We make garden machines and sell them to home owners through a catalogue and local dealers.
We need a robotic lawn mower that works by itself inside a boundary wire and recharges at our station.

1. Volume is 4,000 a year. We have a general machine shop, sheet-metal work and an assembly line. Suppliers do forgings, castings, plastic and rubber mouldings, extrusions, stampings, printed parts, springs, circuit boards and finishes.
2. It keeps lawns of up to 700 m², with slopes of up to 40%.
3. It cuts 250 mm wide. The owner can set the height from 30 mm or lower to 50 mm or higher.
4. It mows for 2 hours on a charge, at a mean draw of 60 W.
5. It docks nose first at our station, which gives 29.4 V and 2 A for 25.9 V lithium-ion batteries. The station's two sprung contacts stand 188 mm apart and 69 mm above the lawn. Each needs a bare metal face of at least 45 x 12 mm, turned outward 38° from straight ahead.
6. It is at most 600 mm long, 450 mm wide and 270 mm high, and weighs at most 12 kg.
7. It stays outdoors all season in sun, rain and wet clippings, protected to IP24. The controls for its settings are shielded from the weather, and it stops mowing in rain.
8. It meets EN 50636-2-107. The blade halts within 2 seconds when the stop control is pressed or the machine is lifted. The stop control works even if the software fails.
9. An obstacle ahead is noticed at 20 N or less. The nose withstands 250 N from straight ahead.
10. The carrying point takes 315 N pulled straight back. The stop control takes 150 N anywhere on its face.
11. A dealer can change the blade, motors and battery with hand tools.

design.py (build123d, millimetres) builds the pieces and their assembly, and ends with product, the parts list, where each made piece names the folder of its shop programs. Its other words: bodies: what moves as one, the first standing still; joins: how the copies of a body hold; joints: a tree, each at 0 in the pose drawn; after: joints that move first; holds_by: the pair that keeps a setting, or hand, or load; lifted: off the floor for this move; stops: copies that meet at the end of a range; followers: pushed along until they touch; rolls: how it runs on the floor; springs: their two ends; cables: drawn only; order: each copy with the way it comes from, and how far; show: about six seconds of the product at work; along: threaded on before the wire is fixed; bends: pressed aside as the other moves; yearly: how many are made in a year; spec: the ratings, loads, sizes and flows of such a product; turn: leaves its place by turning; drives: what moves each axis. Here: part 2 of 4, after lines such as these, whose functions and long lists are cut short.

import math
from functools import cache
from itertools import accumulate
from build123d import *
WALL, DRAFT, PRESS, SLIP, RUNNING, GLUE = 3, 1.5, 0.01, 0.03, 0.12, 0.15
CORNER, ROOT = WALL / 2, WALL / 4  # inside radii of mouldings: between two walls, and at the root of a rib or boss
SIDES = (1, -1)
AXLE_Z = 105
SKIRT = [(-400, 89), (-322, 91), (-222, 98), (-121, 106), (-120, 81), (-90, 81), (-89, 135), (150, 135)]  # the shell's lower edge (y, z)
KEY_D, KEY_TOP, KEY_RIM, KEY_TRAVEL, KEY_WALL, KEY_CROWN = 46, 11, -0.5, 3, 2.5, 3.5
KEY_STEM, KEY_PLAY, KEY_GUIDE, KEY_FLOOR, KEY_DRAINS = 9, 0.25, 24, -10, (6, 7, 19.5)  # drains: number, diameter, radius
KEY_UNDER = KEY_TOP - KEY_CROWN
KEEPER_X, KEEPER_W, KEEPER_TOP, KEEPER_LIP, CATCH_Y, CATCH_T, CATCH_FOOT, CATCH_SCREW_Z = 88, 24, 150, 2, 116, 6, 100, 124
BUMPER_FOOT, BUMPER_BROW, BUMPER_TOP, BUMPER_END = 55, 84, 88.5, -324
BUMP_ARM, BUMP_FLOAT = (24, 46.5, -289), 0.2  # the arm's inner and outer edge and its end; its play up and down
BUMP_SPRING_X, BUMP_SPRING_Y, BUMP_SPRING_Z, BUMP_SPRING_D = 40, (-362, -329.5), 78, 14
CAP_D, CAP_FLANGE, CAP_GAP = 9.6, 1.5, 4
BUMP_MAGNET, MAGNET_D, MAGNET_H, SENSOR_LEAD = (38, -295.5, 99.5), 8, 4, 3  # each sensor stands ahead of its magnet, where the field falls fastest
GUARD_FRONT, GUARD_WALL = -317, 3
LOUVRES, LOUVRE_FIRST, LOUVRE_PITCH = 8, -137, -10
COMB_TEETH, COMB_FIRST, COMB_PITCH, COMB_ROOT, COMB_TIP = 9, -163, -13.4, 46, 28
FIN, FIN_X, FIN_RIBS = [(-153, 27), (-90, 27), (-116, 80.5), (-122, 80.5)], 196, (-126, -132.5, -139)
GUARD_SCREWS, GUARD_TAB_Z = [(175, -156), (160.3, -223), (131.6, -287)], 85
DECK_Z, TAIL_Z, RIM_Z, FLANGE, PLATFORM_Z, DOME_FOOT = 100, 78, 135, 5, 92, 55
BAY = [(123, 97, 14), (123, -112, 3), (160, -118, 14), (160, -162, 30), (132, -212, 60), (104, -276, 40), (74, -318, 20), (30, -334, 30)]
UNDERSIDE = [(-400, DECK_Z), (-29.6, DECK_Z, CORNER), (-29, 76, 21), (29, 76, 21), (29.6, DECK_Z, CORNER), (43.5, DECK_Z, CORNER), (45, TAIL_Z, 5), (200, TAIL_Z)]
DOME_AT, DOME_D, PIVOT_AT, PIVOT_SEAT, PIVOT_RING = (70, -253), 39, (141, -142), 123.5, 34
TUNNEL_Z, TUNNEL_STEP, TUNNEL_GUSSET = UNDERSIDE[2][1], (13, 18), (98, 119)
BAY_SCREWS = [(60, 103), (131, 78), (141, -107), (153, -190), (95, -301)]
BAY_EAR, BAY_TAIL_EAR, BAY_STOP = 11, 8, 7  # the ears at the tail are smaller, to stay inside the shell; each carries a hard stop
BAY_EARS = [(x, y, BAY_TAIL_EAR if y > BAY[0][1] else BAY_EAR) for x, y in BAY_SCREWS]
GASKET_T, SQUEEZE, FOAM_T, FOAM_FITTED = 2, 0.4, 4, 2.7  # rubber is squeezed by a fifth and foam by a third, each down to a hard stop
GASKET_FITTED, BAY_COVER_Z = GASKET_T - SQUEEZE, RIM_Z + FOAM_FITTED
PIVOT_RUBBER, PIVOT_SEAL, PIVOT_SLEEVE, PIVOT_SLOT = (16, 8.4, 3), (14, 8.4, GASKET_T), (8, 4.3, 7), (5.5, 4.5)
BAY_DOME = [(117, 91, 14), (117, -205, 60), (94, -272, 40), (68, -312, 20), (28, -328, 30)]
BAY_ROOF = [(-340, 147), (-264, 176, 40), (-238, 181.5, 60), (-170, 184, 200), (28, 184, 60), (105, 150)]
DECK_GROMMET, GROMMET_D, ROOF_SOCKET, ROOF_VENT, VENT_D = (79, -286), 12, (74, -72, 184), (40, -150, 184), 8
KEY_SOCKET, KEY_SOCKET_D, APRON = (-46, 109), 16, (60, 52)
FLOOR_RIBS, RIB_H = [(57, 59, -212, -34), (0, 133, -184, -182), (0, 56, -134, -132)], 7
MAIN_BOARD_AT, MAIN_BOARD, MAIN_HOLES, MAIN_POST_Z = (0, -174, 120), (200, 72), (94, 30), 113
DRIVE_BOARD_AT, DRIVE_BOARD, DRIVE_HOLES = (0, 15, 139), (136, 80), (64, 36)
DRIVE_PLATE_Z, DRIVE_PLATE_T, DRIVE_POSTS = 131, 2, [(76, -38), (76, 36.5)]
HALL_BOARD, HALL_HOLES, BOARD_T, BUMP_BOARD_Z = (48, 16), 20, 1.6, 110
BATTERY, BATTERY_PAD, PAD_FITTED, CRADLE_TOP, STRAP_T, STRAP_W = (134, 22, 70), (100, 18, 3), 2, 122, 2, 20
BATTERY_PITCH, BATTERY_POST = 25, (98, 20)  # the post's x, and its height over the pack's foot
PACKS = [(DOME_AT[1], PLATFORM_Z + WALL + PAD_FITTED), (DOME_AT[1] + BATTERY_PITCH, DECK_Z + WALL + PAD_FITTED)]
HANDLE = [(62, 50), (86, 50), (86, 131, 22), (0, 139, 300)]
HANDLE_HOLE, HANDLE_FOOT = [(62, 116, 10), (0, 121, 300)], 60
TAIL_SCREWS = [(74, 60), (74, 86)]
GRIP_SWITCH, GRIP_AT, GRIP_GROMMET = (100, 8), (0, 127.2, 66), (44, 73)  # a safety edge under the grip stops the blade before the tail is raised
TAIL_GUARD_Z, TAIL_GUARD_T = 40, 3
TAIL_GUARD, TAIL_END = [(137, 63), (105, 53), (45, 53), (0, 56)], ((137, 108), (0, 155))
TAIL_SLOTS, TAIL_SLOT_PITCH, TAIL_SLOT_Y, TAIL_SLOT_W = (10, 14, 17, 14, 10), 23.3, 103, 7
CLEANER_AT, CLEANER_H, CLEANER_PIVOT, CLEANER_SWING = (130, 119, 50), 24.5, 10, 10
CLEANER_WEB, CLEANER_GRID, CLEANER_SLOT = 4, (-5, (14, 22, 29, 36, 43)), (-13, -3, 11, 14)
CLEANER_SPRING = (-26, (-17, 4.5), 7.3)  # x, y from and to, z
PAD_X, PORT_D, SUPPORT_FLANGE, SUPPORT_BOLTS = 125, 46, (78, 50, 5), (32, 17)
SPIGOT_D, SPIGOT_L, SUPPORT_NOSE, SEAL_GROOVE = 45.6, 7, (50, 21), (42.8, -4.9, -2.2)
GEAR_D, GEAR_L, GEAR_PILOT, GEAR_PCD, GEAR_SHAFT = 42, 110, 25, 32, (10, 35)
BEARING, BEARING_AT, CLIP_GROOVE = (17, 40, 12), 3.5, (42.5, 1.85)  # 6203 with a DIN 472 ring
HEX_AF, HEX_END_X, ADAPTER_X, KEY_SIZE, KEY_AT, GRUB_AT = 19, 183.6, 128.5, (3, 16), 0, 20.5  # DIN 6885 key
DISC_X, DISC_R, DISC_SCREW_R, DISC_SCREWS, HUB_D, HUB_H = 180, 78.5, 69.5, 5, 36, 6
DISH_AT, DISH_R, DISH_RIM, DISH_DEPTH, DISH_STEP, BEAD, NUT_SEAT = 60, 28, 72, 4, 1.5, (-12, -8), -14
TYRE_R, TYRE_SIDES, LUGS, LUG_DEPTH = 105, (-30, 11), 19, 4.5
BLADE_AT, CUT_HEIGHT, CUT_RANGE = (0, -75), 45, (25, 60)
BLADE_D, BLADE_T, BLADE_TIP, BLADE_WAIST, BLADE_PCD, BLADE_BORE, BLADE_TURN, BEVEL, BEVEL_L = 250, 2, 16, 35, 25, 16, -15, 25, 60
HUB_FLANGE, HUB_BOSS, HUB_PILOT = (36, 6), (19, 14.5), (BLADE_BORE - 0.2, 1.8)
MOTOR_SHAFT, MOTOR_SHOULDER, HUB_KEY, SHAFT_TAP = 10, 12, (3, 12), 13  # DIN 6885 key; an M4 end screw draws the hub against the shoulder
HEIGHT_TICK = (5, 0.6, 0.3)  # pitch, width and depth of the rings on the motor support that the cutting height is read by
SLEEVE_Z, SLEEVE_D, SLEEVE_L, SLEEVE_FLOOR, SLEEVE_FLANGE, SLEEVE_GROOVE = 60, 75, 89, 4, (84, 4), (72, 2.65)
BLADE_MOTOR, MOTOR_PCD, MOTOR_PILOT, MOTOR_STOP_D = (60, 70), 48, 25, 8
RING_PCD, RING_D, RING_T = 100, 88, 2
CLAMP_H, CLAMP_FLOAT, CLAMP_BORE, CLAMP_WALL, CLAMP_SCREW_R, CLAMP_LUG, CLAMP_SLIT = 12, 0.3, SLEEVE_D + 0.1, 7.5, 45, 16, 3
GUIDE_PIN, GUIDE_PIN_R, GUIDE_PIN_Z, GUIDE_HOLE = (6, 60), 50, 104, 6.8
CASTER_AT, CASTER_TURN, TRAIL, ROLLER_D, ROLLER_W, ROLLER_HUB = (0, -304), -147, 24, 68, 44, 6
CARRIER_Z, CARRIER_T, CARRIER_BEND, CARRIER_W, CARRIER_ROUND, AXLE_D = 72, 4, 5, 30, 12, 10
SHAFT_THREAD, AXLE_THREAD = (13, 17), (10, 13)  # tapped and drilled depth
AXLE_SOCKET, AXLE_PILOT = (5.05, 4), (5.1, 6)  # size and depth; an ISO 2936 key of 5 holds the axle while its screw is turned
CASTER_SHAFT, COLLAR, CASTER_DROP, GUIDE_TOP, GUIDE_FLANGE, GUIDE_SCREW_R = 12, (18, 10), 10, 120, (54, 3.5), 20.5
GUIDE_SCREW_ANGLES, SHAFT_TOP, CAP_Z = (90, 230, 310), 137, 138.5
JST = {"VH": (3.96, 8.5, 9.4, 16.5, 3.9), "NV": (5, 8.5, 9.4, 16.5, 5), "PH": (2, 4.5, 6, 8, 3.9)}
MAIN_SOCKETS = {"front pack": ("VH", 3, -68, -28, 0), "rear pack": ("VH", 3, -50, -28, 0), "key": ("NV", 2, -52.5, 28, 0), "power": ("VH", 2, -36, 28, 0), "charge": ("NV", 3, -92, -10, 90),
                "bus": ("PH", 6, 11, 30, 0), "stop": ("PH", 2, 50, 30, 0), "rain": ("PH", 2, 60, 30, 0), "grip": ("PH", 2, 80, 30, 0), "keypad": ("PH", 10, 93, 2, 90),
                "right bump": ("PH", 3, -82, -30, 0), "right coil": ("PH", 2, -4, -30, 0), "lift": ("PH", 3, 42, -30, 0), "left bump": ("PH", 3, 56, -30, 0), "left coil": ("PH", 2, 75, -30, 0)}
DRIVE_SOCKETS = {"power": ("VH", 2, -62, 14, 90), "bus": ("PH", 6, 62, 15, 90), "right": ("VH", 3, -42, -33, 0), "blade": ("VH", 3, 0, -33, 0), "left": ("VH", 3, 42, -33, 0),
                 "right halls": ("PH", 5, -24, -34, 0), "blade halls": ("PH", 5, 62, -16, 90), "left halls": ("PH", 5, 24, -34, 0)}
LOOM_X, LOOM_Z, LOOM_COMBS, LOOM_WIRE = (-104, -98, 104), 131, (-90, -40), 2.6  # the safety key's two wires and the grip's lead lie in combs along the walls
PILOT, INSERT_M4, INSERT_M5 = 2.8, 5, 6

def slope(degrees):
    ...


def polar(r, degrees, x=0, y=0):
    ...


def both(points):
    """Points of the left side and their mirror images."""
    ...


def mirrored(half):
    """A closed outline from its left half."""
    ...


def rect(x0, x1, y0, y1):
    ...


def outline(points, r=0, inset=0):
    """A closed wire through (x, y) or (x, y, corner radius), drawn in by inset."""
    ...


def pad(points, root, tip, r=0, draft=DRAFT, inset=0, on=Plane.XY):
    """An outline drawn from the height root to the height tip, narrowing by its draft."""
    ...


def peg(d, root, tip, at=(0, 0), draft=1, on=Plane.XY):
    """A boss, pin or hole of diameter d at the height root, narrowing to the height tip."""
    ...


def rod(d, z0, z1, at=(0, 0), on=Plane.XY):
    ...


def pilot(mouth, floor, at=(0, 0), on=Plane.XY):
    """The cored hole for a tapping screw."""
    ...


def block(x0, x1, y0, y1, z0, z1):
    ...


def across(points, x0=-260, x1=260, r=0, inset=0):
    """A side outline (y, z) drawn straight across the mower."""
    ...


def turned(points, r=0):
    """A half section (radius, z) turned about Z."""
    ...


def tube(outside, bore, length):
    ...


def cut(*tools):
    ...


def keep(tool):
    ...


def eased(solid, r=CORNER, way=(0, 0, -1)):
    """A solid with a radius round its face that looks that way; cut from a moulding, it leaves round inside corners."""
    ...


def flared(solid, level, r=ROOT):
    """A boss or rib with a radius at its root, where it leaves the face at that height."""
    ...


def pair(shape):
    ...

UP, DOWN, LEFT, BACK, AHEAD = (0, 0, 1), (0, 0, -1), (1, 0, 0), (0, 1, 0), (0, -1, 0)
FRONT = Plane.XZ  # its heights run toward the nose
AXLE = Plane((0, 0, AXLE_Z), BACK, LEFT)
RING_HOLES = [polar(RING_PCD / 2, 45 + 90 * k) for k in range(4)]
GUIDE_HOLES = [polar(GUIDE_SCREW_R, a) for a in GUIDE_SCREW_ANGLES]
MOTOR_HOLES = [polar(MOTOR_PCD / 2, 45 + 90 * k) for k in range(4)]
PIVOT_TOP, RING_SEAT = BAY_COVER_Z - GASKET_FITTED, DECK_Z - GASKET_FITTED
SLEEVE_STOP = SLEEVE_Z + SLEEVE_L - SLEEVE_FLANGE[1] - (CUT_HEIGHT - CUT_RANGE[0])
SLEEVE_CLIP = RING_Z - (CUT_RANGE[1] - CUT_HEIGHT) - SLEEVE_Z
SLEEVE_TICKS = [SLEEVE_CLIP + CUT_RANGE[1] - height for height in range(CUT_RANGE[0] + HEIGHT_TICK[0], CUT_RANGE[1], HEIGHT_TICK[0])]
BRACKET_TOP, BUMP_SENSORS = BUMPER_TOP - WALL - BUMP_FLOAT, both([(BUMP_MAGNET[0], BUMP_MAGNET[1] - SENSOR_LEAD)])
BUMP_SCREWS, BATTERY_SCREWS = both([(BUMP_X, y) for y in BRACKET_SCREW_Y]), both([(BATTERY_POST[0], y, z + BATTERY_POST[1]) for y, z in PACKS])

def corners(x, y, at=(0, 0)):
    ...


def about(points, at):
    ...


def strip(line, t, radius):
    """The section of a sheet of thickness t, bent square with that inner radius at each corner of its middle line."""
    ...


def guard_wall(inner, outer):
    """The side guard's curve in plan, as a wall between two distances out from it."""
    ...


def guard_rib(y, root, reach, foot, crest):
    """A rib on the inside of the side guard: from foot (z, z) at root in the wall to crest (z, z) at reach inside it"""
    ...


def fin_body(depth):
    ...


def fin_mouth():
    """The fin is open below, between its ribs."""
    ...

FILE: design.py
def make_side_guard_left():
    top = [(-121.5, 107.5), (-127, 107.5), (SKIRT[2][0], SKIRT[2][1] + 1.5), (GUARD_FRONT, SKIRT[1][1] + 1.5)]
    teeth = [p for k in reversed(range(COMB_TEETH)) for y in [COMB_FIRST + k * COMB_PITCH] for p in ((y - 4.2, COMB_ROOT), (y - 2.8, COMB_TIP), (y + 2.8, COMB_TIP), (y + 4.2, COMB_ROOT))]
    vent = [(-131, 78), (-127, 104), (-219, 97), (-216, 78)]
    with BuildPart() as guard:
        add(guard_wall(0, GUARD_WALL) & across([(GUARD_FRONT, 55), (-283, 49), *teeth[1:], (-153, COMB_ROOT), (-149, 32), (-135, 32), (-121.5, 76), *top], 90, 210))
        # the raised band, and the louvred panel that stands out from it
        add(guard_wall(1, GUARD_WALL + 1.3) & across([(GUARD_FRONT + 1, 57), (-247, 53), (-243, 56), (-134, 56), (-124, 80), (-124, 105), (SKIRT[2][0], SKIRT[2][1] - 1), (GUARD_FRONT + 1, 89)], 90, 210))
        add(guard_wall(2, GUARD_WALL + 3.6) & across(vent, 90, 210, 2))
        cut(guard_wall(-1, 2.4) & across(vent, 90, 210, 3.5, 3))
        louvres = [LOUVRE_FIRST + k * LOUVRE_PITCH for k in range(LOUVRES)]
        cut(*(guard_wall(GUARD_WALL + 2.2, 12) & across([(y + 0.5, 76), (y + 2, 106), (y - 0.5, 106), (y - 2, 76)], 90, 210) for y in louvres))
        # the fin in front of the wheel, with its foot
        add(fin_body(0) - guard_wall(-40, 0.5) - block(100, 184.5, -111, 0, 0, 100))
        add(pad([(-152.6, 27.1), (-90.4, 27.1), (-91.7, 29.8), (-151.1, 29.8)], FIN_X - 1, FIN_X + 2, draft=0, on=Plane.YZ))
        cut(eased(fin_body(WALL), CORNER, LEFT), fin_mouth())
        add([pad(rect(y - 1.1, y + 1.1, FIN[0][1] + 0.5, 46), FIN_X - WALL + 1, 181, 0, 0.6, on=Plane.YZ) for y in FIN_RIBS])
        # tabs for three screws into the shell, each on two gussets, and a rib behind every tooth
        add([guard_rib(y + side * 6, 3, 9, (64, GUARD_TAB_Z - 1.5), (GUARD_TAB_Z - 4, GUARD_TAB_Z - 2)) for _, y in GUARD_SCREWS for side in SIDES])
        add([guard_rib(COMB_FIRST + k * COMB_PITCH, 1.5, 6, (COMB_TIP + 1, 63), (COMB_ROOT - 3, COMB_ROOT + 3)) for k in range(COMB_TEETH)])
        tabs = [pad(rect(y - 8, y + 8, GUARD_TAB_Z - WALL, GUARD_TAB_Z), x - 7, x + 14, 0, -0.6, 0.05, Plane.YZ) for x, y in GUARD_SCREWS]
        add([tab & guard_wall(-30, 2.7) for tab in tabs])
        cut(*(rod(4, GUARD_TAB_Z - WALL - 1, GUARD_TAB_Z + 1, at) for at in GUARD_SCREWS))
    return guard.part


def make_side_guard_right():
    return mirror(make_side_guard_left(), Plane.YZ)


# ---------------------------------------------------------------- chassis
def tub(depth):
    """The chassis tub with its motor tunnel, tail box and coil domes, so deep under its outside."""
    x, y = DOME_AT
    r = DOME_D / 2 - depth
    with BuildPart() as solid:
        add(pad(mirrored(BAY), RIM_Z + depth, 70, inset=depth))
        keep(across([*UNDERSIDE, (UNDERSIDE[-1][0], 200), (UNDERSIDE[0][0], 200)], inset=depth))
        platform = pad(rect(-x - 25, x + 25, y - 21, y + 21), DECK_Z + depth + 1, PLATFORM_Z + depth, 20, 3, depth)
        dome = Pos(x, y) * turned([(0, DOME_FOOT + depth), (r - 1.3, DOME_FOOT + depth, 10 - depth), (r, PLATFORM_Z + depth + 1), (0, PLATFORM_Z + depth + 1)])
        well = peg(15 + 2 * depth, DECK_Z - 1, PIVOT_SEAT + depth, PIVOT_AT, 1.5)
        # the corners that are hollow in the moulding are rounded, inside and outside
        if depth == WALL:
            fillet(solid.edges(Select.NEW), CORNER)
            add([eased(platform), *pair(dome)])
            cut(*pair(well))
            fillet(solid.edges(Select.NEW), CORNER)
        elif depth == 0:
            add([flared(platform, DECK_Z, CORNER), *pair(flared(dome, PLATFORM_Z, 1))])
            cut(*pair(eased(well, CORNER, UP)))
        else:
            add([platform, *pair(dome)])
            cut(*pair(well))
    return solid.part


def motor_port():
    lead_in = peg(PORT_D + 1.6, PAD_X, PAD_X - 2.4, draft=20, on=AXLE)  # for the O-ring
    return [rod(PORT_D, PAD_X - 9, PAD_X + 1, on=AXLE), lead_in, *(rod(INSERT_M5, PAD_X - 6, PAD_X + 1, at, AXLE) for at in corners(*SUPPORT_BOLTS))]


def tail_holes():
    return [rod(KEY_SOCKET_D, -99, -90, KEY_SOCKET, FRONT), *pair(rod(INSERT_M4, -CATCH_Y - 1, 9 - CATCH_Y, (KEEPER_X, CATCH_SCREW_Z), FRONT))]


def pivot_slot():
    """It runs across the mower, and takes up what shell and chassis shrink differently between the two pivots"""
    length, width = PIVOT_SLOT
    return pad(about(rect(-length / 2, length / 2, -width / 2, width / 2), PIVOT_AT), PIVOT_SEAT - 1, BAY_COVER_Z + 1, width / 2 - 0.1, -0.6)


def make_chassis():
    floor, tail_floor, ledge = DECK_Z + WALL, TAIL_Z + WALL, RIM_Z - WALL
    ring_holes, guide_holes = about(RING_HOLES, BLADE_AT), about(GUIDE_HOLES, CASTER_AT)
    guide_pin, grommets = (0, BLADE_AT[1] - GUIDE_PIN_R), [(*at, floor) for at in both([DECK_GROMMET])] + [(*GRIP_GROMMET, tail_floor)]
    # posts for tapping screws: (x, y, top)
    posts = [(*at, DRIVE_PLATE_Z) for at in both(DRIVE_POSTS)] + both([(HALL_HOLES, CASTER_AT[1], CAP_Z)])
    low_posts = [(x, y + side * HALL_HOLES) for x, y in BUMP_SENSORS for side in SIDES]
    on_floor = lambda solid: flared(solid, floor)
    with BuildPart() as chassis:
        add(tub(0))
        # sealing flange with its screw bosses, pads for the wheel supports, brackets for the catches
        add(pad(mirrored(BAY), ledge, RIM_Z, draft=0, inset=-FLANGE))
        fillet(chassis.edges(Select.NEW).filter_by_position(Axis.Z, ledge - 0.1, ledge + 0.1), CORNER)
        add([solid for *at, d in both(BAY_EARS) for solid in (peg(d, ledge, RIM_Z, at, 0), peg(7.5, RIM_Z, ledge - 9, at), peg(BAY_STOP, RIM_Z, BAY_COVER_Z, at))])
        seats = [pad(rect(118.6, 122.9, -40, 40), ledge + 1, 77, 0, 0.6), peg(PORT_D + 6, 121, PAD_X, on=AXLE), *(peg(11, 121, PAD_X, at, on=AXLE) for at in corners(*SUPPORT_BOLTS))]
        add([half for solid in seats for half in pair(solid)])
        bracket = rect(KEEPER_X - KEEPER_W / 2, KEEPER_X + KEEPER_W / 2, 92, CATCH_Y + 0.1)
        add(pair(pad(bracket, ledge + 1, CATCH_FOOT, 3, 0.6) - pad(bracket, CATCH_FOOT - 1, ledge - 2, 3.5, 0.6, 3.2)))
        fillet(chassis.edges(Select.NEW).filter_by_position(Axis.Z, CATCH_FOOT + 5, ledge - 5), CORNER)
        insert_boss = rect(KEEPER_X - 4.8, KEEPER_X + 4.8, CATCH_Y - 11, CATCH_Y - 0.5)
        add(pair(pad(insert_boss, ledge - 1, CATCH_SCREW_Z - 4.8, 1, 0.6)))
        cut(*pair(pad(insert_boss, ledge + 1, CATCH_SCREW_Z + 4.5, 3, 1, 2)))
        # a ring round each pivot's well, and the step and the two gussets of the motor tunnel
        add([peg(PIVOT_RING, DECK_Z + 0.5, DECK_Z - 1.2, at, 20) - peg(15, DECK_Z - 1, PIVOT_SEAT, at, 1.5) - peg(15, DECK_Z - 1, DECK_Z - 2, at, -30) for at in both([PIVOT_AT])])
        add([pad(rect(-TUNNEL_GUSSET[1], TUNNEL_GUSSET[1], *TUNNEL_STEP), TUNNEL_Z + 4, TUNNEL_Z, 0, 8), *pair(pad(rect(*TUNNEL_GUSSET, -1.2, 1.2), TUNNEL_Z + 1, TUNNEL_Z - 3, 0, 2))])
        add(peg(42, PLATFORM_Z + 1, PLATFORM_Z - 1, (0, DOME_AT[1]), 20))
        add(flared(pad(rect(-APRON[0], APRON[0], BAY[0][1] - 8.5, BAY[0][1] - 5.1), TAIL_Z + 1, APRON[1], 0, 0.8), TAIL_Z, CORNER))
        cut(tub(WALL))
        add([half for rib in FLOOR_RIBS for half in pair(on_floor(pad(rect(rib[0] - 0.2, *rib[1:]), floor - 1, floor + RIB_H, 0, 1)))])
        # pads that close the wheel supports' upper insert holes
        add([half for y, in both([SUPPORT_BOLTS[:1]]) for half in pair(pad(rect(PAD_X - 7.8, PAD_X - 4.5, y - 4.7, y + 4.7), floor - 1, AXLE_Z + SUPPORT_BOLTS[1] + 5, 0, 0.6))])
        # cutter: guide tube, bosses for the deck rings and for the guide pin
        add([flared(peg(SLEEVE_D + 7.4, floor - 1, SLEEVE_STOP, BLADE_AT, 0.6), floor, CORNER), on_floor(peg(13, floor - 1, GUIDE_PIN_Z + 16, guide_pin))])
        add([solid for at in ring_holes for solid in (on_floor(peg(10, floor - 1, DECK_Z + 12, at)), peg(10, DECK_Z + 1, RING_SEAT, at))])
        cut(peg(SLEEVE_D + 0.6, DECK_Z - 1, SLEEVE_STOP + 1, BLADE_AT, -0.6), rod(GUIDE_PIN[0] + GLUE, GUIDE_PIN_Z, GUIDE_PIN_Z + 17, guide_pin))
        cut(*(rod(INSERT_M4, RING_SEAT, DECK_Z + 9, at) for at in ring_holes))
        # nose: caster guide, bumper posts, grommets, coil sockets
        add([on_floor(peg(7.5, floor - 1, DECK_Z + 13, at)) for at in guide_holes])
        add([solid for at in BUMP_SCREWS for solid in (flared(peg(13, DECK_Z + 1, BUMPER_TOP + BUMP_FLOAT, at), DECK_Z), peg(11, floor - 1, floor + 3, at))])
        add([peg(20, DOME_FOOT + 2, DOME_FOOT + 12, at) - peg(16.2, DOME_FOOT + WALL, DOME_FOOT + 13, at, -1) for at in both([DOME_AT])])
        cut(rod(COLLAR[0] + 0.4, DECK_Z - 1, floor + 1, CASTER_AT), *(rod(GROMMET_D, z - WALL - 1, z + 1, (x, y)) for x, y, z in grommets))
        cut(peg(COLLAR[0] + 2.4, DECK_Z, DECK_Z + 2, CASTER_AT, 45))  # room for the radius on the caster guide
        cut(*(pilot(DECK_Z, DECK_Z + 11, at) for at in guide_holes), *(rod(INSERT_M5, BUMPER_TOP, floor + 0.5, at) for at in BUMP_SCREWS))
        # posts for the boards, the batteries' cradle and combs for the loom
        main_posts = corners(*MAIN_HOLES, MAIN_BOARD_AT)
        add([on_floor(peg(9, floor - 1, top, (x, y), 0.6)) for x, y, top in posts] + [peg(9, floor - 1, top, (x, y), 0.6) for x, y, top in BATTERY_SCREWS])
        add([on_floor(peg(10, floor - 1, MAIN_POST_Z, at)) for at in main_posts] + [on_floor(peg(7.8, floor - 1, BUMP_BOARD_Z, at, 0.6)) for at in low_posts])
        cut(*(pilot(top, top - 13.5, (x, y)) for x, y, top in posts), *(pilot(top, floor, (x, y)) for x, y, top in BATTERY_SCREWS))
        cut(*(pilot(BUMP_BOARD_Z, DECK_Z + 1.5, at) for at in low_posts))
        cut(*(peg(3.8, DECK_Z - 0.5, top - 16.5, (x, y), 0.6) for x, y, top in posts), *(rod(INSERT_M4, floor + 0.5, MAIN_POST_Z, at) for at in main_posts))
        walls, half = [(PACKS[0][0] + (k - 0.5) * BATTERY_PITCH, z) for k, (_, z) in enumerate(PACKS[:1] + PACKS)], (BATTERY_PITCH - BATTERY[1]) / 2 - 0.15
        add([flared(pad(rect(-50, 50, y - half, y + half), z - PAD_FITTED - 1, CRADLE_TOP, 0, 0.6), z - PAD_FITTED) for y, z in walls])
        add([on_floor(pad(rect(xs[0] - 4.5, xs[-1] + 4.5, y - 1.4, y + 1.4), floor - 1, LOOM_Z + 4, 0, 0.6)) for xs in (LOOM_X[:2], LOOM_X[2:]) for y in LOOM_COMBS])
        cut(*(pad(rect(x - LOOM_WIRE / 2, x + LOOM_WIRE / 2, y - 2, y + 2), LOOM_Z - LOOM_WIRE / 2, LOOM_Z + 5, 0, -0.6) for x in LOOM_X for y in LOOM_COMBS))
        # handle bosses, the front pivots' tubes and the holes through the walls
        add([flared(peg(11.4, tail_floor - 1, TAIL_Z + 13, at), tail_floor) for at in both(TAIL_SCREWS)] + [peg(13.4, PIVOT_SEAT + 1, PIVOT_TOP, at, 0.6) for at in both([PIVOT_AT])])
        cut(*(rod(INSERT_M4, TAIL_Z, TAIL_Z + 10, at) for at in both(TAIL_SCREWS)), *pair(pivot_slot()))
        cut(*(pilot(BAY_COVER_Z, ledge - 6.5, at) for at in both(BAY_SCREWS)), *tail_holes(), *(hole for port in motor_port() for hole in pair(port)))
    return chassis.part


def make_main_gasket():  # closed-cell EPDM foam
    with BuildPart() as gasket:
        with BuildSketch():
            add(Face(outline(mirrored(BAY), inset=-4)))
            add(Face(outline(mirrored(BAY), inset=2.5)), mode=Mode.SUBTRACT)
            with Locations(*both(BAY_SCREWS[:1])):
                Circle(BAY_STOP / 2 + 0.2, mode=Mode.SUBTRACT)
        extrude(amount=FOAM_T)
    return gasket.part


def bay_dome(depth):
    roof = across([(BAY_ROOF[0][0], 100), *BAY_ROOF, (BAY_ROOF[-1][0], 100)], inset=depth)
    with BuildPart() as dome:
        add(pad(mirrored(BAY_DOME), BAY_COVER_Z + 1 - depth, 190, draft=10, inset=depth - depth * slope(10)))
        keep(roof)
        fillet(dome.edges(Select.NEW), CORNER + WALL - depth)
    return dome.part


def make_bay_cover():
    top = BAY_COVER_Z + WALL
    with BuildPart() as cover:
        with BuildSketch(Plane.XY.offset(BAY_COVER_Z)):
            add(Face(outline(mirrored(BAY), inset=-FLANGE)))
            for x, y, d in both(BAY_EARS):
                with Locations((x, y)):
                    Circle(d / 2)
        extrude(amount=WALL)
        add(bay_dome(0))
        fillet(cover.edges(Select.NEW), CORNER)
        cut(bay_dome(WALL))
        with Locations(*[(*at, top) for at in both(BAY_SCREWS)]):
            Hole(2, WALL)
        with Locations(*[(*at, top) for at in both([PIVOT_AT])]):
            Hole(PIVOT_SLEEVE[0] / 2 + 0.5, WALL)
        with Locations(ROOF_SOCKET):
            Hole(8.1, WALL + 1)
        with Locations(ROOF_VENT):
            Hole(VENT_D / 2, WALL + 1)
    return cover.part


def make_board_support():
    l, w, height = MAIN_BOARD[0] / 2, MAIN_BOARD[1] / 2, MAIN_BOARD_AT[2] - MAIN_POST_Z
    with BuildPart() as tray:
        add(pad(rect(-l - 3, l + 3, -w - 3, w + 3), 0, height + 2, 4))
        cut(eased(pad(rect(-l - 0.5, l + 0.5, -w - 0.5, w + 0.5), 2.5, height + 3, 1.5, -1), 1.2))
        add([flared(peg(8.5, 2, height, at), 2.5) for at in corners(*MAIN_HOLES)] + [peg(4, 2, height, at) for at in board_props()])
        cut(*(peg(4.5, -1, height + 1, at, -0.6) for at in corners(*MAIN_HOLES)))
    return tray.part


def board_props():
    return [(x, side * (MAIN_BOARD[1] / 2 - 2.6)) for x in (-MAIN_HOLES[0] / 3, MAIN_HOLES[0] / 3) for side in SIDES]


def drive_plate_outline():
    return mirrored([(83, 57, 4), (83, -45, 4), (50, -45, 3), (50, -28, 3)])


def make_drive_plate():
    with BuildPart() as plate:
        with BuildSketch():
            add(Face(outline(drive_plate_outline())))
            with Locations(*both(DRIVE_POSTS)):
                Circle(2, mode=Mode.SUBTRACT)
            with Locations(*corners(*DRIVE_HOLES, DRIVE_BOARD_AT)):
                Circle(2.1, mode=Mode.SUBTRACT)  # for M3 self-clinching standoffs
        extrude(amount=DRIVE_PLATE_T)
    return plate.part


def board(size, holes, d, sockets=()):
    with BuildPart() as bare:
        with BuildSketch():
            RectangleRounded(*size, 2)
            with Locations(*holes):
                Circle(d / 2, mode=Mode.SUBTRACT)
            for series, ways, x, y, turn in (place for place in sockets if place[0] != "PH"):
                with Locations(Pos(x, y) * Rot(0, 0, turn)), GridLocations(JST[series][0], 0, ways, 1):
                    Circle(0.85, mode=Mode.SUBTRACT)
        extrude(amount=BOARD_T)
    return bare.part


def make_motherboard():
    return board(MAIN_BOARD, corners(*MAIN_HOLES), 4.3, MAIN_SOCKETS.values())


def make_actuator_board():
    return board(DRIVE_BOARD, corners(*DRIVE_HOLES), 3.2, DRIVE_SOCKETS.values())


def make_hall_board():
    return board(HALL_BOARD, both([(HALL_HOLES, 0)]), 3.7)


def battery_strap_line():
    end, top, foot = BATTERY[0] / 2 + STRAP_T / 2 + 1.5, BATTERY[2] + STRAP_T / 2, BATTERY_POST[1] + STRAP_T / 2
    return [(end - 25, top), (end, top), (end, foot), (BATTERY_POST[0] + 6, foot)]

def make_battery_bracket():
    with BuildPart() as bracket:
        extrude(FRONT * strip(battery_strap_line(), STRAP_T, STRAP_T), amount=STRAP_W / 2, both=True)
        with Locations((BATTERY_POST[0], 0, BATTERY_POST[1] + STRAP_T)):
            Hole(2, STRAP_T)
    return bracket.part


# ---------------------------------------------------------------- tail
def make_handle():
    under, (px, py, pz), (sx, (s0, _), sz) = TAIL_Z - WALL, CLEANER_AT, CLEANER_SPRING
    loop = [HANDLE[0], *HANDLE[1:], *both(HANDLE[2::-1])[3:], *both(HANDLE_HOLE[:1])[1:], *HANDLE_HOLE[::-1]]
    wing = [(HANDLE[1][0] - 2, py + s0 - 3), (px + 9, py + s0 - 3, 8), (px + 9, py + 11, 8), (HANDLE[2][0] - 14, py + 11)]
    under_wings = lambda solid: pair(flared(solid, under) & pad(wing, TAIL_Z, pz, draft=0))
    rib = lambda x0, x1, y0, y1, foot: under_wings(pad(rect(px + x0, px + x1, py + y0, py + y1), under + 1, foot, 0, 0.6))
    with BuildPart() as handle:
        channel = pad(loop, TAIL_Z, HANDLE_FOOT, draft=1)
        add([channel, *under_wings(channel)])
        cut(eased(pad(loop, HANDLE_FOOT - 1, under, 5, 1, 2.7), CORNER, UP))
        add([flared(peg(10.5, under + 1, TAIL_GUARD_Z + TAIL_GUARD_T, at, 0.6), under, CORNER) for at in both(TAIL_SCREWS)])
        cut(*(peg(4.5, TAIL_Z + 1, TAIL_GUARD_Z, at, -0.6) for at in both(TAIL_SCREWS)))
        # ribs in the grip that its switch is stuck to, and a notch for the lead
        (_, gy, gz), half = GRIP_AT, GRIP_SWITCH[0] / 2
        ribs = [rect(-half, half, gy - 1.5, gy + 1.5), *(rect(k * half / 2 - 1.2, k * half / 2 + 1.2, gy - 12, gy + 12) for k in range(-2, 3))]
        add([flared(pad(bar, under + 1, gz, 0, 0.6), under) & pad(loop, TAIL_Z, HANDLE_FOOT, draft=1, inset=1.5) for bar in ribs])
        cut(pad(rect(HANDLE[0][0] - 1, HANDLE[0][0] + 4, GRIP_GROMMET[1] - 4, GRIP_GROMMET[1] + 8), HANDLE_FOOT, gz, 0, 2))
        # wings for the wheel cleaners, each with its pivot, spring seat, spring roof and stop
        add(pair(pad(wing, under, TAIL_Z, draft=0)))
        add([*rib(-45, -16, s0 - 2.8, s0 + 0.2, pz + WALL + 0.5), *rib(-52, -26, 7.5, 10.5, HANDLE_FOOT), *rib(sx - 1.2, sx + 1.2, s0, 0, pz + sz + 4.5)])
        add([flared(peg(CLEANER_PIVOT + 0.2, under + 1, pz - 0.2, at, 0.6), under) for at in both([(px, py)])])
        cut(*(hole for at in both([(px, py)]) for hole in (pilot(pz - 0.2, pz + 14, at), peg(5, TAIL_Z, pz + 14, at, 0.6))))
    return handle.part


def cleaner_slot():
    return pad(rect(*CLEANER_SLOT), 48.4, 70, 1, -2, on=Plane.YZ)


def make_wheel_cleaner_left():
    """Drawn about its pivot: a box behind the tyre, ribbed above and below its web, with a scraper in front and a tail for the spring."""
    sx, (s0, s1), _ = CLEANER_SPRING
    box = [(-7.4, -5, 4), (18, -16, 5), (50, -16, 4), (50, -2, 9), (28, 12, 22), (-7.4, 7, 5)]
    rib = lambda x0, x1, y0, y1, top: pad(rect(x0, x1, y0, y1), 1, top, 0, 0.6)
    with BuildPart() as cleaner:
        add(pad(box, 0, CLEANER_H, draft=1))
        for root, tip in ((CLEANER_WEB + WALL, CLEANER_H + 1), (CLEANER_WEB, 0)):
            cut(pad(box, root, tip, draft=-1, inset=3.2) & pad(rect(6.4, 70, -30, 30), root, tip, draft=-0.6))
        grid_y, grid_x = CLEANER_GRID
        grid = [rect(8, 48, grid_y - 1, grid_y + 1), *(rect(x - 1, x + 1, -20, 20) for x in grid_x)]
        add([pad(bar, CLEANER_WEB + 1, 0.5, 0, 0.6) & pad(box, 0, CLEANER_H, draft=0, inset=1.5) for bar in grid])
        add([pad([(19, -14), (22, -26, 2), (51, -26, 2), (49, -14)], 0, WALL, draft=0), pad(rect(-38, -6, s0 + 3, s1 + 2.9), 0, WALL, 2, 0)])
        add([rib(-37, -6, s1 - 0.1, s1 + 2.9, CLEANER_H), *(rib(sx + side * 5.6 - 1, sx + side * 5.6 + 1, s0 + 8, s1 + 1, 11) for side in SIDES)])
        add([pad(rect(x - 1, x + 1, -14, top), CLEANER_WEB + 1, CLEANER_H - 1, 0, 0.6) for x, top in ((22, 9.5), (36, 5))])
        add(peg(CLEANER_PIVOT + 5.6, 1, CLEANER_H, draft=0.6))
        cut(peg(CLEANER_PIVOT - 0.05, -1, CLEANER_H + 1, draft=-0.6), cleaner_slot())
        cut(peg(CLEANER_PIVOT + 2, CLEANER_H, CLEANER_H - 1, draft=45))  # room for the radius on the pivot
    return cleaner.part


def make_wheel_cleaner_right():
    return mirror(make_wheel_cleaner_left(), Plane.YZ)


def make_tail_guard():
    side, end = TAIL_END
    with BuildPart() as guard:
        with BuildSketch():
            with BuildLine():
                Polyline(side, *mirrored(TAIL_GUARD), (-side[0], side[1]))
                ThreePointArc(side, end, (-side[0], side[1]))
            make_face()
            fillet(vertices().filter_by(lambda v: abs(v.X) > 100), 5)
            for k, length in enumerate(TAIL_SLOTS):
                with Locations(((k - len(TAIL_SLOTS) // 2) * TAIL_SLOT_PITCH, TAIL_SLOT_Y)):
                    SlotOverall(length, TAIL_SLOT_W, rotation=90, mode=Mode.SUBTRACT)
            with Locations(*both(TAIL_SCREWS)):
                Circle(2.25, mode=Mode.SUBTRACT)
        extrude(amount=TAIL_GUARD_T)
    return guard.part


# ---------------------------------------------------------------- wheel drive, each piece along its own Z
def support_flange():
    l, w, _ = SUPPORT_FLANGE
    return [(-l / 2, -w / 2 + 1, 6), (0, -w / 2 - 1.5, 80), (l / 2, -w / 2 + 1, 6), (l / 2, w / 2 - 1, 6), (0, w / 2 + 1.5, 80), (-l / 2, w / 2 - 1, 6)]


def support_bore():
    """The turned inside of the wheel support, from the nose down: (radius, z). The bearing's outer ring slides in by hand (H7), between a shoulder and a circlip."""
    r, top, seat_top = (BEARING[1] + SLIP) / 2, SUPPORT_NOSE[1], BEARING_AT + BEARING[2]
    return [(r + 0.5, top), (r, top - 0.5), (r, seat_top + CLIP_GROOVE[1]), (CLIP_GROOVE[0] / 2, seat_top + CLIP_GROOVE[1]), (CLIP_GROOVE[0] / 2, seat_top), (r, seat_top),
            (r, BEARING_AT), (r - 1, BEARING_AT), (r - 1, -2), (GEAR_PILOT / 2, -2), (GEAR_PILOT / 2, -SPIGOT_L)]


def make_wheel_support():
    d, z0, z1 = SEAL_GROOVE
    r = SPIGOT_D / 2
    with BuildPart() as support:
        add([pad(support_flange(), 0, SUPPORT_FLANGE[2], draft=3), peg(SUPPORT_NOSE[0], 1, SUPPORT_NOSE[1], draft=1.5)])
        add(turned([(0, 0), (r, 0), (r, z1), (d / 2, z1), (d / 2, z0), (r, z0), (r, 0.6 - SPIGOT_L), (r - 0.6, -SPIGOT_L), (0, -SPIGOT_L)]))
        cut(turned([*support_bore(), (0, -SPIGOT_L), (0, SUPPORT_NOSE[1])]))
        with Locations(*corners(*SUPPORT_BOLTS)):
            Hole(2.75)
        with PolarLocations(GEAR_PCD / 2, 4, 45):
            Hole(1.7)
    return support.part


ADAPTER_L, JOURNAL_L = HEX_END_X - ADAPTER_X, PAD_X + BEARING_AT + BEARING[2] - ADAPTER_X
ADAPTER_BORE_L, KEYWAY_L, KEYWAY_TO = PAD_X - SPIGOT_L + GEAR_SHAFT[1] - ADAPTER_X + 1.5, KEY_SIZE[1] + 0.3, GEAR_SHAFT[0] / 2 + 1.4
CHIP_ROOM, KEYWAY_W, LEAD_IN = 2 * KEYWAY_TO + 0.4, KEY_SIZE[0] + 0.05, 0.8


def make_hexagon_adapter():
    r, corner = (BEARING[0] + PRESS) / 2, HEX_AF / math.sqrt(3)
    with BuildPart() as adapter:
        with BuildSketch():
            RegularPolygon(HEX_AF / 2, 6, major_radius=False)
        extrude(amount=ADAPTER_L)
        keep(turned([(0, 0), (r - 0.5, 0), (r, 0.5), (r, JOURNAL_L), (corner + 0.1, JOURNAL_L), (corner + 0.1, ADAPTER_L - 2), (corner - 1.9, ADAPTER_L), (0, ADAPTER_L)]))
        cut(rod(GEAR_SHAFT[0], 0, ADAPTER_BORE_L), rod(6.8, 0, ADAPTER_L), rod(8, ADAPTER_L - 14, ADAPTER_L), peg(GEAR_SHAFT[0] + 2 * LEAD_IN, 0, 2 * LEAD_IN, draft=45))
        cut(block(0, KEYWAY_TO, -KEYWAY_W / 2, KEYWAY_W / 2, 0, KEYWAY_L), rod(CHIP_ROOM, KEYWAY_L, KEYWAY_L + 2))  # keyway and chip room
        cut(rod(4, 0, HEX_AF, (0, GRUB_AT), FRONT))
    return adapter.part


def dishes(depth, wider=0, floor=DISH_DEPTH):
    """The five round recesses of the wheel's face, so deep under their skin."""
    rim = peg(2 * (DISH_RIM + depth + wider), 1, -floor - depth - 1, draft=10)
    return [peg(2 * (DISH_R + depth + wider), 0.5 - depth / 2, -floor - depth, polar(DISH_AT, 90 + k * 360 / DISC_SCREWS), 10) & rim for k in range(DISC_SCREWS)]


DISC_HOLES = [polar(DISC_SCREW_R, -90 + k * 360 / DISC_SCREWS) for k in range(DISC_SCREWS)]


def make_outer_disc():
    socket = HEX_END_X - DISC_X
    with BuildPart() as disc:
        add(turned([(0, HUB_H), (HUB_D / 2 - 0.5, HUB_H, 1.5), (HUB_D / 2, 0), (DISC_R, 0, 1), (DISC_R + 0.2, BEAD[1] - SQUEEZE), (DISC_R - 2.8, BEAD[1] - SQUEEZE),
                    (DISC_R - 3.2, -WALL), (HUB_D / 2 - 3, -WALL), (HUB_D / 2 - 3.3, socket), (0, socket)]))
        add([*dishes(WALL), peg(26.5, socket + 1, -17, draft=0.6), *(peg(9, -1, BEAD[0], at) for at in DISC_HOLES)])
        cut(*dishes(0, DISH_STEP, 1.2), turned([(11, HUB_H), (11.3, HUB_H - 0.6), (13.2, HUB_H - 0.6), (13.5, HUB_H)]))  # a step round each recess, and a ring in the hub's face
        cut(*dishes(0), rod(8.5, 0, HUB_H), *(peg(4.5, 1, BEAD[0] - 1, at, 0.6) for at in DISC_HOLES))
        cut(pad([polar((HEX_AF + 0.1) / math.sqrt(3), 60 * k) for k in range(6)], socket, -18, draft=-0.6))  # hexagon socket
    return disc.part


def make_inner_disc():
    face = BEAD[0]
    with BuildPart() as disc:
        add(turned([(14, face), (83, face, 4), (89.9, face - 11.5), (90, face - 13), (87, face - 13), (81.2, face - WALL, 2), (14, face - WALL)]))
        for at in DISC_HOLES:  # pockets that hold the nuts
            add(peg(12.5, face - 1, face - WALL - 3, at, 2))
            cut(pad([polar(7.2 / math.sqrt(3), 60 * k, *at) for k in range(6)], NUT_SEAT, face - 8, draft=-1), rod(4.5, NUT_SEAT, face, at))
    return disc.part


def make_tyre():
    inner, outer = TYRE_SIDES
    middle, root, pitch = (inner + outer) / 2, TYRE_R - LUG_DEPTH, 360 / LUGS
    section = [(93, inner), (TYRE_R - 0.6, inner), (TYRE_R, middle), (TYRE_R - 0.6, outer - 1.5), (root - 0.5, outer - 1.5), (root - 1.5, outer), (85, outer, 3.5), (80.5, BEAD[1]),
               (75, BEAD[1]), (75, BEAD[0]), (83.5, BEAD[0], 2), (87.6, outer - 7, 1.5), (92.2, outer - 7, 1.5)]
    pocket = lambda edge, end: pad([(-14, edge), (14, edge), (8.5, end, 6), (-8.5, end, 6)], root, TYRE_R + 2, draft=-12, on=Plane.YZ)
    with BuildPart() as tyre:
        add(turned(section))  # open on the inboard side
        # two staggered rows of pockets leave the lugs standing
        rows = ((pocket(outer + 2, middle + 3), 0.25), (pocket(inner - 2, middle - 3), 0.75))
        cut(*(Rot(0, 0, (k + shift) * pitch) * row for row, shift in rows for k in range(LUGS)))
    return tyre.part


# ---------------------------------------------------------------- cutter, each piece about the blade's axis
def blade_outline():
    tip = math.sqrt((BLADE_D / 2) ** 2 - (BLADE_TIP / 2) ** 2)
    arm = [(tip, -BLADE_TIP / 2, 0), (tip, BLADE_TIP / 2, 0), (*polar(BLADE_WAIST, 45), 10)]
    return [(*tuple(Vector(x, y).rotate(Axis.Z, 90 * k))[:2], r) for k in range(4) for x, y, r in arm]


def cutting_edges(length=BEVEL_L):
    """The outer part of each arm's leading edge, with the metal on its left."""
    points = [Vector(p[:2]) for p in blade_outline()]
    ways = [(tip, (tip - waist).normalized()) for tip, waist in zip(points[1::3], points[2::3])]
    return [(tip + way * 3, tip - way * length) for tip, way in ways]


def blade_blank():
    with BuildSketch() as star:
        add(Face(outline(blade_outline())))
        Circle(BLADE_BORE / 2, mode=Mode.SUBTRACT)
        with PolarLocations(BLADE_PCD / 2, 4):
            Circle(2.25, mode=Mode.SUBTRACT)
        with PolarLocations(BLADE_PCD / 2, 4, 45):
            Circle(1.5, mode=Mode.SUBTRACT)
    return star.sketch


def make_blade():
    with BuildPart() as blade:
        extrude(blade_blank(), amount=BLADE_T, dir=UP)
        for start, end in cutting_edges():
            way = (end - start).normalized()
            cut(pad([(0, 0), (3 / slope(BEVEL), 3), (-1, 3), (-1, 0)], 0, (end - start).length, draft=0, on=Plane(start, Vector(UP).cross(way), way)))
    return blade.part


def make_blade_hub():
    (flange_d, flange_h), (boss_d, height), (pilot_d, pilot_l) = HUB_FLANGE, HUB_BOSS, HUB_PILOT
    with BuildPart() as hub:
        add(turned([(0, -pilot_l), (pilot_d / 2 - 0.3, -pilot_l), (pilot_d / 2, 0.3 - pilot_l), (pilot_d / 2, 0), (flange_d / 2 - 0.5, 0), (flange_d / 2, 0.5), (flange_d / 2, flange_h - 0.5),
                    (flange_d / 2 - 0.5, flange_h), (boss_d / 2, flange_h), (boss_d / 2, height - 0.5), (boss_d / 2 - 0.5, height), (0, height)]))
        Hole(MOTOR_SHAFT / 2)
        with PolarLocations(BLADE_PCD / 2, 4):
            Hole(2)
        cut(block(0, KEYWAY_TO, -KEYWAY_W / 2, KEYWAY_W / 2, -pilot_l, height), peg(MOTOR_SHAFT + 0.6, height, height - 1, draft=45))  # keyway and lead-in
    return hub.part


def sleeve_ear():
    return [(-9, -SLEEVE_D / 2 + 1), (-7, -GUIDE_PIN_R - 7, 6), (7, -GUIDE_PIN_R - 7, 6), (9, -SLEEVE_D / 2 + 1)]


def sleeve_bore():
    """The motor stands on four stops, which set its gasket's squeeze."""
    stops = [peg(MOTOR_STOP_D + 0.2, SLEEVE_FLOOR, SLEEVE_FLOOR + GASKET_FITTED, at, 3) for at in MOTOR_HOLES]
    return peg(BLADE_MOTOR[0] + 5, SLEEVE_FLOOR, SLEEVE_L + 1, draft=-1.3).cut(*stops)


def make_motor_support():
    r, under, (groove_d, groove_w) = SLEEVE_D / 2, SLEEVE_L - SLEEVE_FLANGE[1], SLEEVE_GROOVE
    with BuildPart() as support:
        add(turned([(0, 0), (r - 0.8, 0), (r, 0.8), (r, SLEEVE_CLIP - groove_w), (groove_d / 2, SLEEVE_CLIP - groove_w), (groove_d / 2, SLEEVE_CLIP), (r, SLEEVE_CLIP), (r, under), (0, under)]))
        add([peg(SLEEVE_FLANGE[0], under, SLEEVE_L, draft=3), pad(sleeve_ear(), under, SLEEVE_L, draft=3)])
        cut(sleeve_bore(), rod(MOTOR_PILOT, 0, SLEEVE_FLOOR), rod(GUIDE_HOLE, under, SLEEVE_L, (0, -GUIDE_PIN_R)))
        cut(*(rod(5.5, 0, SLEEVE_FLOOR + GASKET_T, at) for at in MOTOR_HOLES))
        _, tick_w, tick_depth = HEIGHT_TICK
        cut(*(turned(rect(r - tick_depth, r + 1, z - tick_w / 2, z + tick_w / 2)) for z in SLEEVE_TICKS))
    return support.part


def make_deck_ring():
    with BuildPart() as ring:
        with BuildSketch():
            Circle(RING_D / 2)
            with PolarLocations(RING_PCD / 2 - 4, 4, 45):
                SlotCenterToCenter(8, 12)
            Circle(SLEEVE_D / 2 + 0.5, mode=Mode.SUBTRACT)
            with Locations(*RING_HOLES):
                Circle(2.25, mode=Mode.SUBTRACT)
        extrude(amount=RING_T)
    return ring.part


def make_deck_gasket():
    r = SLEEVE_D / 2
    with BuildPart() as gasket:
        add(turned([(r + 3.5, 0), (r + 6.3, 0), (r + 6.3, GASKET_T), (r + 3.5, GASKET_T), (r + 3.5, 1.9), (r - 0.15, 1.35), (r - 0.15, 0.45), (r + 3.5, 1)]))
    return gasket.part


def make_motor_gasket():
    with BuildPart() as gasket:
        with BuildSketch():
            Circle(BLADE_MOTOR[0] / 2 + 1.5)
            Circle(MOTOR_PILOT / 2 + 3, mode=Mode.SUBTRACT)
            with Locations(*MOTOR_HOLES):
                Circle(MOTOR_STOP_D / 2 + 0.25, mode=Mode.SUBTRACT)
        extrude(amount=GASKET_T)
    return gasket.part


def clamp_casting():
    """A ring with a block for its cross screw, and two ears that stand a little higher than the ring."""
    r = SLEEVE_D / 2
    with BuildPart() as casting:
        for side in SIDES:
            face = side * (CLAMP_H / 2 - CLAMP_FLOAT)
            ring = peg(2 * (r + CLAMP_WALL), 0, face, draft=2) - pad(rect(CLAMP_LUG - 1, 40, -60, 4.8 - CLAMP_SCREW_R), 0, face, 1, -2)  # flat beside the screw's head
            add([ring, pad(rect(-CLAMP_LUG, CLAMP_LUG, -CLAMP_SCREW_R - 5.5, 1 - r), 0, face, 1.5, 0.6)])
            for at in RING_HOLES[:2]:
                add([peg(10, 0, side * CLAMP_H / 2, at), Rot(0, 0, math.degrees(math.atan2(at[1], at[0]))) * pad(rect(r, RING_PCD / 2, -4, 4), 0, face, 0, 1)])
            cut(peg(SLEEVE_D - 1, 0, face, draft=-2), *(peg(4.5, 0, side * CLAMP_H / 2, at, -1) for at in RING_HOLES[:2]))
    return casting.part


def make_height_clamp():
    """A slit collar. Its two rear ears are bolted to the deck; its jaws float between the deck rings, and a cross screw draws them shut."""
    with BuildPart() as clamp:
        add(clamp_casting())
        Hole(CLAMP_BORE / 2)
        cut(block(-CLAMP_SLIT / 2, CLAMP_SLIT / 2, -70, 0, -CLAMP_H, CLAMP_H), *(rod(d, 0, end, (-CLAMP_SCREW_R, 0), Plane.YZ) for d, end in ((5.5, CLAMP_LUG), (5, -CLAMP_LUG))))
    return clamp.part


# ---------------------------------------------------------------- caster, about its pivot, trailing toward +y
ARM_X = -ROLLER_W / 2 - ROLLER_HUB - 0.3
CLIP_Z = GUIDE_TOP + CASTER_DROP


def carrier_arm():
    """The carrier's arm as seen from the side: (y, z)."""
    bend, axle = CARRIER_Z - CARRIER_T, ROLLER_D / 2
    return [(-CARRIER_W / 2, bend - 4), (TRAIL - 4, axle - 15, 9), (TRAIL + 16, axle - 5, 9), (CARRIER_W / 2, bend - 4)]


def make_caster_carrier():
    middle, half = CARRIER_Z + CARRIER_T / 2, CARRIER_W / 2
    with BuildPart() as carrier:
        extrude(FRONT * strip([(half, middle), (ARM_X - CARRIER_T / 2, middle), (ARM_X - CARRIER_T / 2, carrier_arm()[0][1])], CARRIER_T, CARRIER_BEND), amount=half, both=True)
        fillet(carrier.edges().filter_by(Axis.Z).group_by(Axis.X)[-1], CARRIER_ROUND)
        add(across(carrier_arm(), ARM_X - CARRIER_T, ARM_X))
        cut(rod(8.5, CARRIER_Z, CARRIER_Z + CARRIER_T), rod(6.5, ARM_X - CARRIER_T, ARM_X, (TRAIL, ROLLER_D / 2), Plane.YZ))
    return carrier.part


def caster_shaft_profile():
    r, collar, top, clip = CASTER_SHAFT / 2 - RUNNING, COLLAR[0] / 2, SHAFT_TOP - CARRIER_Z - CARRIER_T, CLIP_Z - CARRIER_Z - CARRIER_T
    return [(r - 0.5, top), (r, top - 0.5), (r, clip + 1.15), (4.5, clip + 1.15), (4.5, clip), (r, clip), (r, COLLAR[1]), (collar - 0.5, COLLAR[1]), (collar, COLLAR[1] - 0.5), (collar, 0.5), (collar - 0.5, 0)]


def make_caster_shaft():
    profile = caster_shaft_profile()
    with BuildPart() as shaft:
        add(turned([(0, profile[0][1]), *profile, (0, 0)]))
        cut(rod(8, 0, SHAFT_THREAD[0]), rod(6.8, 0, SHAFT_THREAD[1]), rod(MAGNET_D + 0.1, profile[0][1] - MAGNET_H, profile[0][1]))
    return shaft.part


AXLE_L, AXLE_HEAD = ROLLER_W + ROLLER_HUB - 2 + 0.6, (16, 2)


def make_caster_axle():
    r, (head_d, head_h) = AXLE_D / 2 - RUNNING, AXLE_HEAD
    top = AXLE_L + head_h
    with BuildPart() as axle:
        add(turned([(0, 0), (r - 0.4, 0), (r, 0.4), (r, AXLE_L), (head_d / 2, AXLE_L), (head_d / 2, top - 0.5), (head_d / 2 - 0.5, top), (0, top)]))
        cut(rod(6, 0, AXLE_THREAD[0]), rod(5, 0, AXLE_THREAD[1]))
        cut(rod(AXLE_PILOT[0], top - AXLE_PILOT[1], top), hexagon(AXLE_SOCKET[0], top - AXLE_SOCKET[1], top))
    return axle.part


def make_caster_roller():
    """A crowned drum, closed on its free side and open toward the carrier's arm."""
    r, w = ROLLER_D / 2, ROLLER_W / 2
    with BuildPart() as roller:
        add(turned([(0, w - 2), (9, w - 2), (9.5, w), (r - 1.2, w, 4), (r, 0, 150), (r - 1.2, -w, 1), (r - 4.2, -w), (r - 4.7, w - WALL, 1.5), (12, w - WALL), (8.6, w - 5.5),
                    (8, -w - ROLLER_HUB), (0, -w - ROLLER_HUB)]))
        add([Rot(0, 0, 60 * k) * pad(rect(7.5, r - 3.5, -1.2, 1.2), w - 2.5, 4 - w, 0, 0.6) for k in range(6)])
        Hole(AXLE_D / 2)
    return roller.part


def make_caster_guide():
    foot, d = CARRIER_Z + CARRIER_T + COLLAR[1] - DECK_Z, COLLAR[0]
    with BuildPart() as guide:
        add([peg(GUIDE_FLANGE[0], 0, -GUIDE_FLANGE[1], draft=3), peg(d + 0.2, 0, GUIDE_TOP - DECK_Z, draft=0.6), peg(d + 0.2, 0, foot, draft=0.6)])
        fillet([edge for edge in guide.edges().filter_by(GeomType.CIRCLE) if edge.radius < d and -GUIDE_FLANGE[1] - 0.1 < edge.center().Z < 0.1], CORNER)
        Hole(CASTER_SHAFT / 2)
        cut(*(peg(3.8, 0, -GUIDE_FLANGE[1], at, -1) for at in GUIDE_HOLES))
    return guide.part


def bellows_walls():
    r, t = COLLAR[0] / 2, 1.2
    outside = [(r + 2.8, 0), (r + 1.6, -2), (r + 1.6, -4), (r + 4.5, -7), (r + 2.4, -10), (r + 4.5, -13), (r + 1.6, -16), (r + 1.6, -18)]
    inside = [(r + 1.2, 0), (r - 0.25, -1.5), (r - 0.25, -4.4), (r + 4.5 - t * 1.3, -7), (r + 2.4 - t * 1.3, -10), (r + 4.5 - t * 1.3, -13), (r + 0.2, -15.6), (r + 0.2, -18)]
    return outside, inside


def make_bellows():
    outside, inside = bellows_walls()
    with BuildPart() as bellows:
        add(turned([*outside, *inside[::-1]]))
    return bellows.part


def make_lift_cover():
    """Shuts the caster shaft off from the bay, and carries the lift board over its magnet."""
    depth = DECK_Z + WALL + GASKET_FITTED - CAP_Z
    with BuildPart() as cover:
        with BuildSketch():
            Circle(14.5)
            SlotCenterToCenter(2 * HALL_HOLES, 12)
            with Locations(*both([(HALL_HOLES, 0)])):
                Circle(1.9, mode=Mode.SUBTRACT)
        extrude(amount=WALL)
        add([peg(29, 0, depth, draft=0.6), *(peg(7, WALL, 4, at) - rod(3.8, WALL, 4, at) for at in both([(HALL_HOLES, 0)]))])
        cut(eased(peg(23.6, 0, depth, draft=-0.6), CORNER, UP))
    return cover.part


# ---------------------------------------------------------------- springs, drawn as tubes of their fitted length
KEY_SPRING = dict(outer=19, wire=1, fitted=KEY_UNDER - KEY_FLOOR - KEY_WALL, free=23, coils=3)
BUMP_SPRING = dict(outer=BUMP_SPRING_D, wire=1.1, fitted=BUMP_SPRING_Y[1] - BUMP_SPRING_Y[0] - CAP_FLANGE, free=36, coils=8)
HINGE_SPRING = dict(outer=8, wire=1.2, fitted=8.5, free=11.5, coils=3)  # it presses the lid's arm on its lug, so that the lid stays where it is put
SCRAPER_SPRING = dict(outer=8.4, wire=0.8, fitted=CLEANER_SPRING[1][1] - CLEANER_SPRING[1][0] - 0.2, free=26, coils=8)


def coil(outer, wire, fitted, **_):
    return tube(outer, outer - 2 * wire, fitted)


def make_key_spring():
    return coil(**KEY_SPRING)


def make_bumper_spring():
    return coil(**BUMP_SPRING)


def make_hinge_spring():
    return coil(**HINGE_SPRING)


def make_cleaner_spring():
    return coil(**SCRAPER_SPRING)


# ---------------------------------------------------------------- bought parts
CAP_HEADS = {2: (3.8, 1.5), 3: (5.5, 2.5), 4: (7, 3), 5: (8.5, 4), 8: (13, 6)}
BUTTON_HEADS = {3: (5.7, 1.65, 2), 4: (7.6, 2.2, 2.5), 5: (9.5, 2.75, 3), 6: (10.5, 3.3, 4), 8: (14, 4.4, 5)}


def hexagon(across_flats, z0, z1):
    return pad([polar(across_flats / math.sqrt(3), 60 * k) for k in range(6)], z0, z1, draft=0)


def cap_screw(d, length):
    head, key = CAP_HEADS[d]
    with BuildPart() as screw:
        add(turned([(0, -length), (d * 0.4, -length), (d / 2, d * 0.1 - length), (d / 2, 0), (head / 2, 0), (head / 2, d * 0.9), (head / 2 - d * 0.1, d), (0, d)]))
        cut(hexagon(key, d * 0.45, d))
    return screw.part


def button_screw(d, length):
    head, height, key = BUTTON_HEADS[d]
    with BuildPart() as screw:
        add(turned([(0, -length), (d * 0.4, -length), (d / 2, d * 0.1 - length), (d / 2, 0), (head / 2, 0), (head / 2, height * 0.15), (head * 0.38, height * 0.72, d / 2), (key * 0.62, height), (0, height)]))
        cut(hexagon(key, height * 0.4, height))
    return screw.part


def tapping_screw(length):
    with BuildPart() as screw:
        add(turned([(0, -length), (0.35, -length), (1.75, 2.8 - length), (1.75, 0), (3.3, 0), (3.3, 1.7), (2.25, 2.9), (0, 2.9)]))
        cut(block(-1.6, 1.6, -0.4, 0.4, 1.4, 3), block(-0.4, 0.4, -1.6, 1.6, 1.4, 3))
    return screw.part


def set_screw(d, length):
    with BuildPart() as screw:
        add(turned([(0, -length), (d * 0.38, -length), (d / 2, d * 0.12 - length), (d / 2, 0), (0, 0)]))
        cut(hexagon(d / 2, -2, 0))
    return screw.part


def nut(d, across_flats, height, collar=0):
    with BuildPart() as part:
        add(hexagon(across_flats, 0, height))
        if collar:
            add(rod(across_flats * 0.9, height, height + collar))
        Hole(d / 2)
    return part.part


def insert(d, length):
    with BuildPart() as part:
        Cylinder(d / 2 + 0.5, length, align=(Align.CENTER, Align.CENTER, Align.MAX))
        Hole(d / 2)
    return part.part


def split_ring(outside, bore, t, gap):
    with BuildPart() as ring:
        add(tube(outside, bore, t))
        cut(block(-gap / 2, gap / 2, -outside, 0, 0, t))
    return ring.part


def disc(d, height):
    with BuildPart() as part:
        add(rod(d, 0, height))
    return part.part


def o_ring(bore, cord):
    with BuildPart() as ring:
        Torus((bore + cord) / 2, cord / 2)
    return ring.part


INTERNAL_CIRCLIP_T = 1.75  # ring thickness
INTERNAL_CIRCLIP_LUG = 5.8  # height of the lugs, across the ring
INTERNAL_CIRCLIP_B = 3.9  # ring's width opposite the gap
INTERNAL_CIRCLIP_HOLE = 2.5  # plier holes
INTERNAL_CIRCLIP_GROOVE = 42.5  # groove diameter
INTERNAL_CIRCLIP_GAP = 7.0  # gap between the lugs, fitted


def make_internal_circlip_ring():
    outer = INTERNAL_CIRCLIP_GROOVE / 2  # it presses on the groove's floor
    reach, across = outer - INTERNAL_CIRCLIP_LUG + INTERNAL_CIRCLIP_HOLE, INTERNAL_CIRCLIP_GAP / 2 + INTERNAL_CIRCLIP_HOLE  # a plier hole from the middle of the ring, and of the gap
    turn = math.asin(across / reach)
    with BuildPart() as ring:
        with BuildSketch() as flat:
            Circle(outer + INTERNAL_CIRCLIP_B)
            with Locations((0, -0.2 * INTERNAL_CIRCLIP_B)):
                Circle(outer - 0.8 * INTERNAL_CIRCLIP_B, mode=Mode.SUBTRACT)  # off centre: the ring thins towards its lugs
            with Locations(Location((0, 0, 0), (0, 0, math.degrees(turn)))):
                with Locations((-INTERNAL_CIRCLIP_GAP / 4, -outer)):
                    Rectangle(2 * INTERNAL_CIRCLIP_HOLE + INTERNAL_CIRCLIP_GAP / 2, 2 * INTERNAL_CIRCLIP_LUG)
            mirror(about=Plane.YZ)
            Circle(outer, mode=Mode.INTERSECT)
            Rectangle(INTERNAL_CIRCLIP_GAP, 2 * outer, align=(Align.CENTER, Align.MAX), mode=Mode.SUBTRACT)
            fillet(flat.vertices(), 0.2 * INTERNAL_CIRCLIP_B)
            with Locations(*[(side * across, -reach * math.cos(turn)) for side in (-1, 1)]):
                Circle(INTERNAL_CIRCLIP_HOLE / 2, mode=Mode.SUBTRACT)  # for the pliers
        extrude(amount=INTERNAL_CIRCLIP_T)
    return ring.part


def support_circlip():
    inner, width, lug = SLEEVE_GROOVE[0] / 2, 7, 8.4
    with BuildPart() as ring:
        with BuildSketch():
            with Locations((0, 0.2 * width)):
                Circle(inner + 0.8 * width)
            with Locations((0, -inner)):
                RectangleRounded(20, 2 * lug - 2, 2)
            Circle(inner, mode=Mode.SUBTRACT)
            Rectangle(8, 2 * inner, align=(Align.CENTER, Align.MAX), mode=Mode.SUBTRACT)
            with Locations(*both([(7, -inner - lug / 2)])):
                Circle(1.5, mode=Mode.SUBTRACT)
        extrude(amount=2.5)
    return ring.part
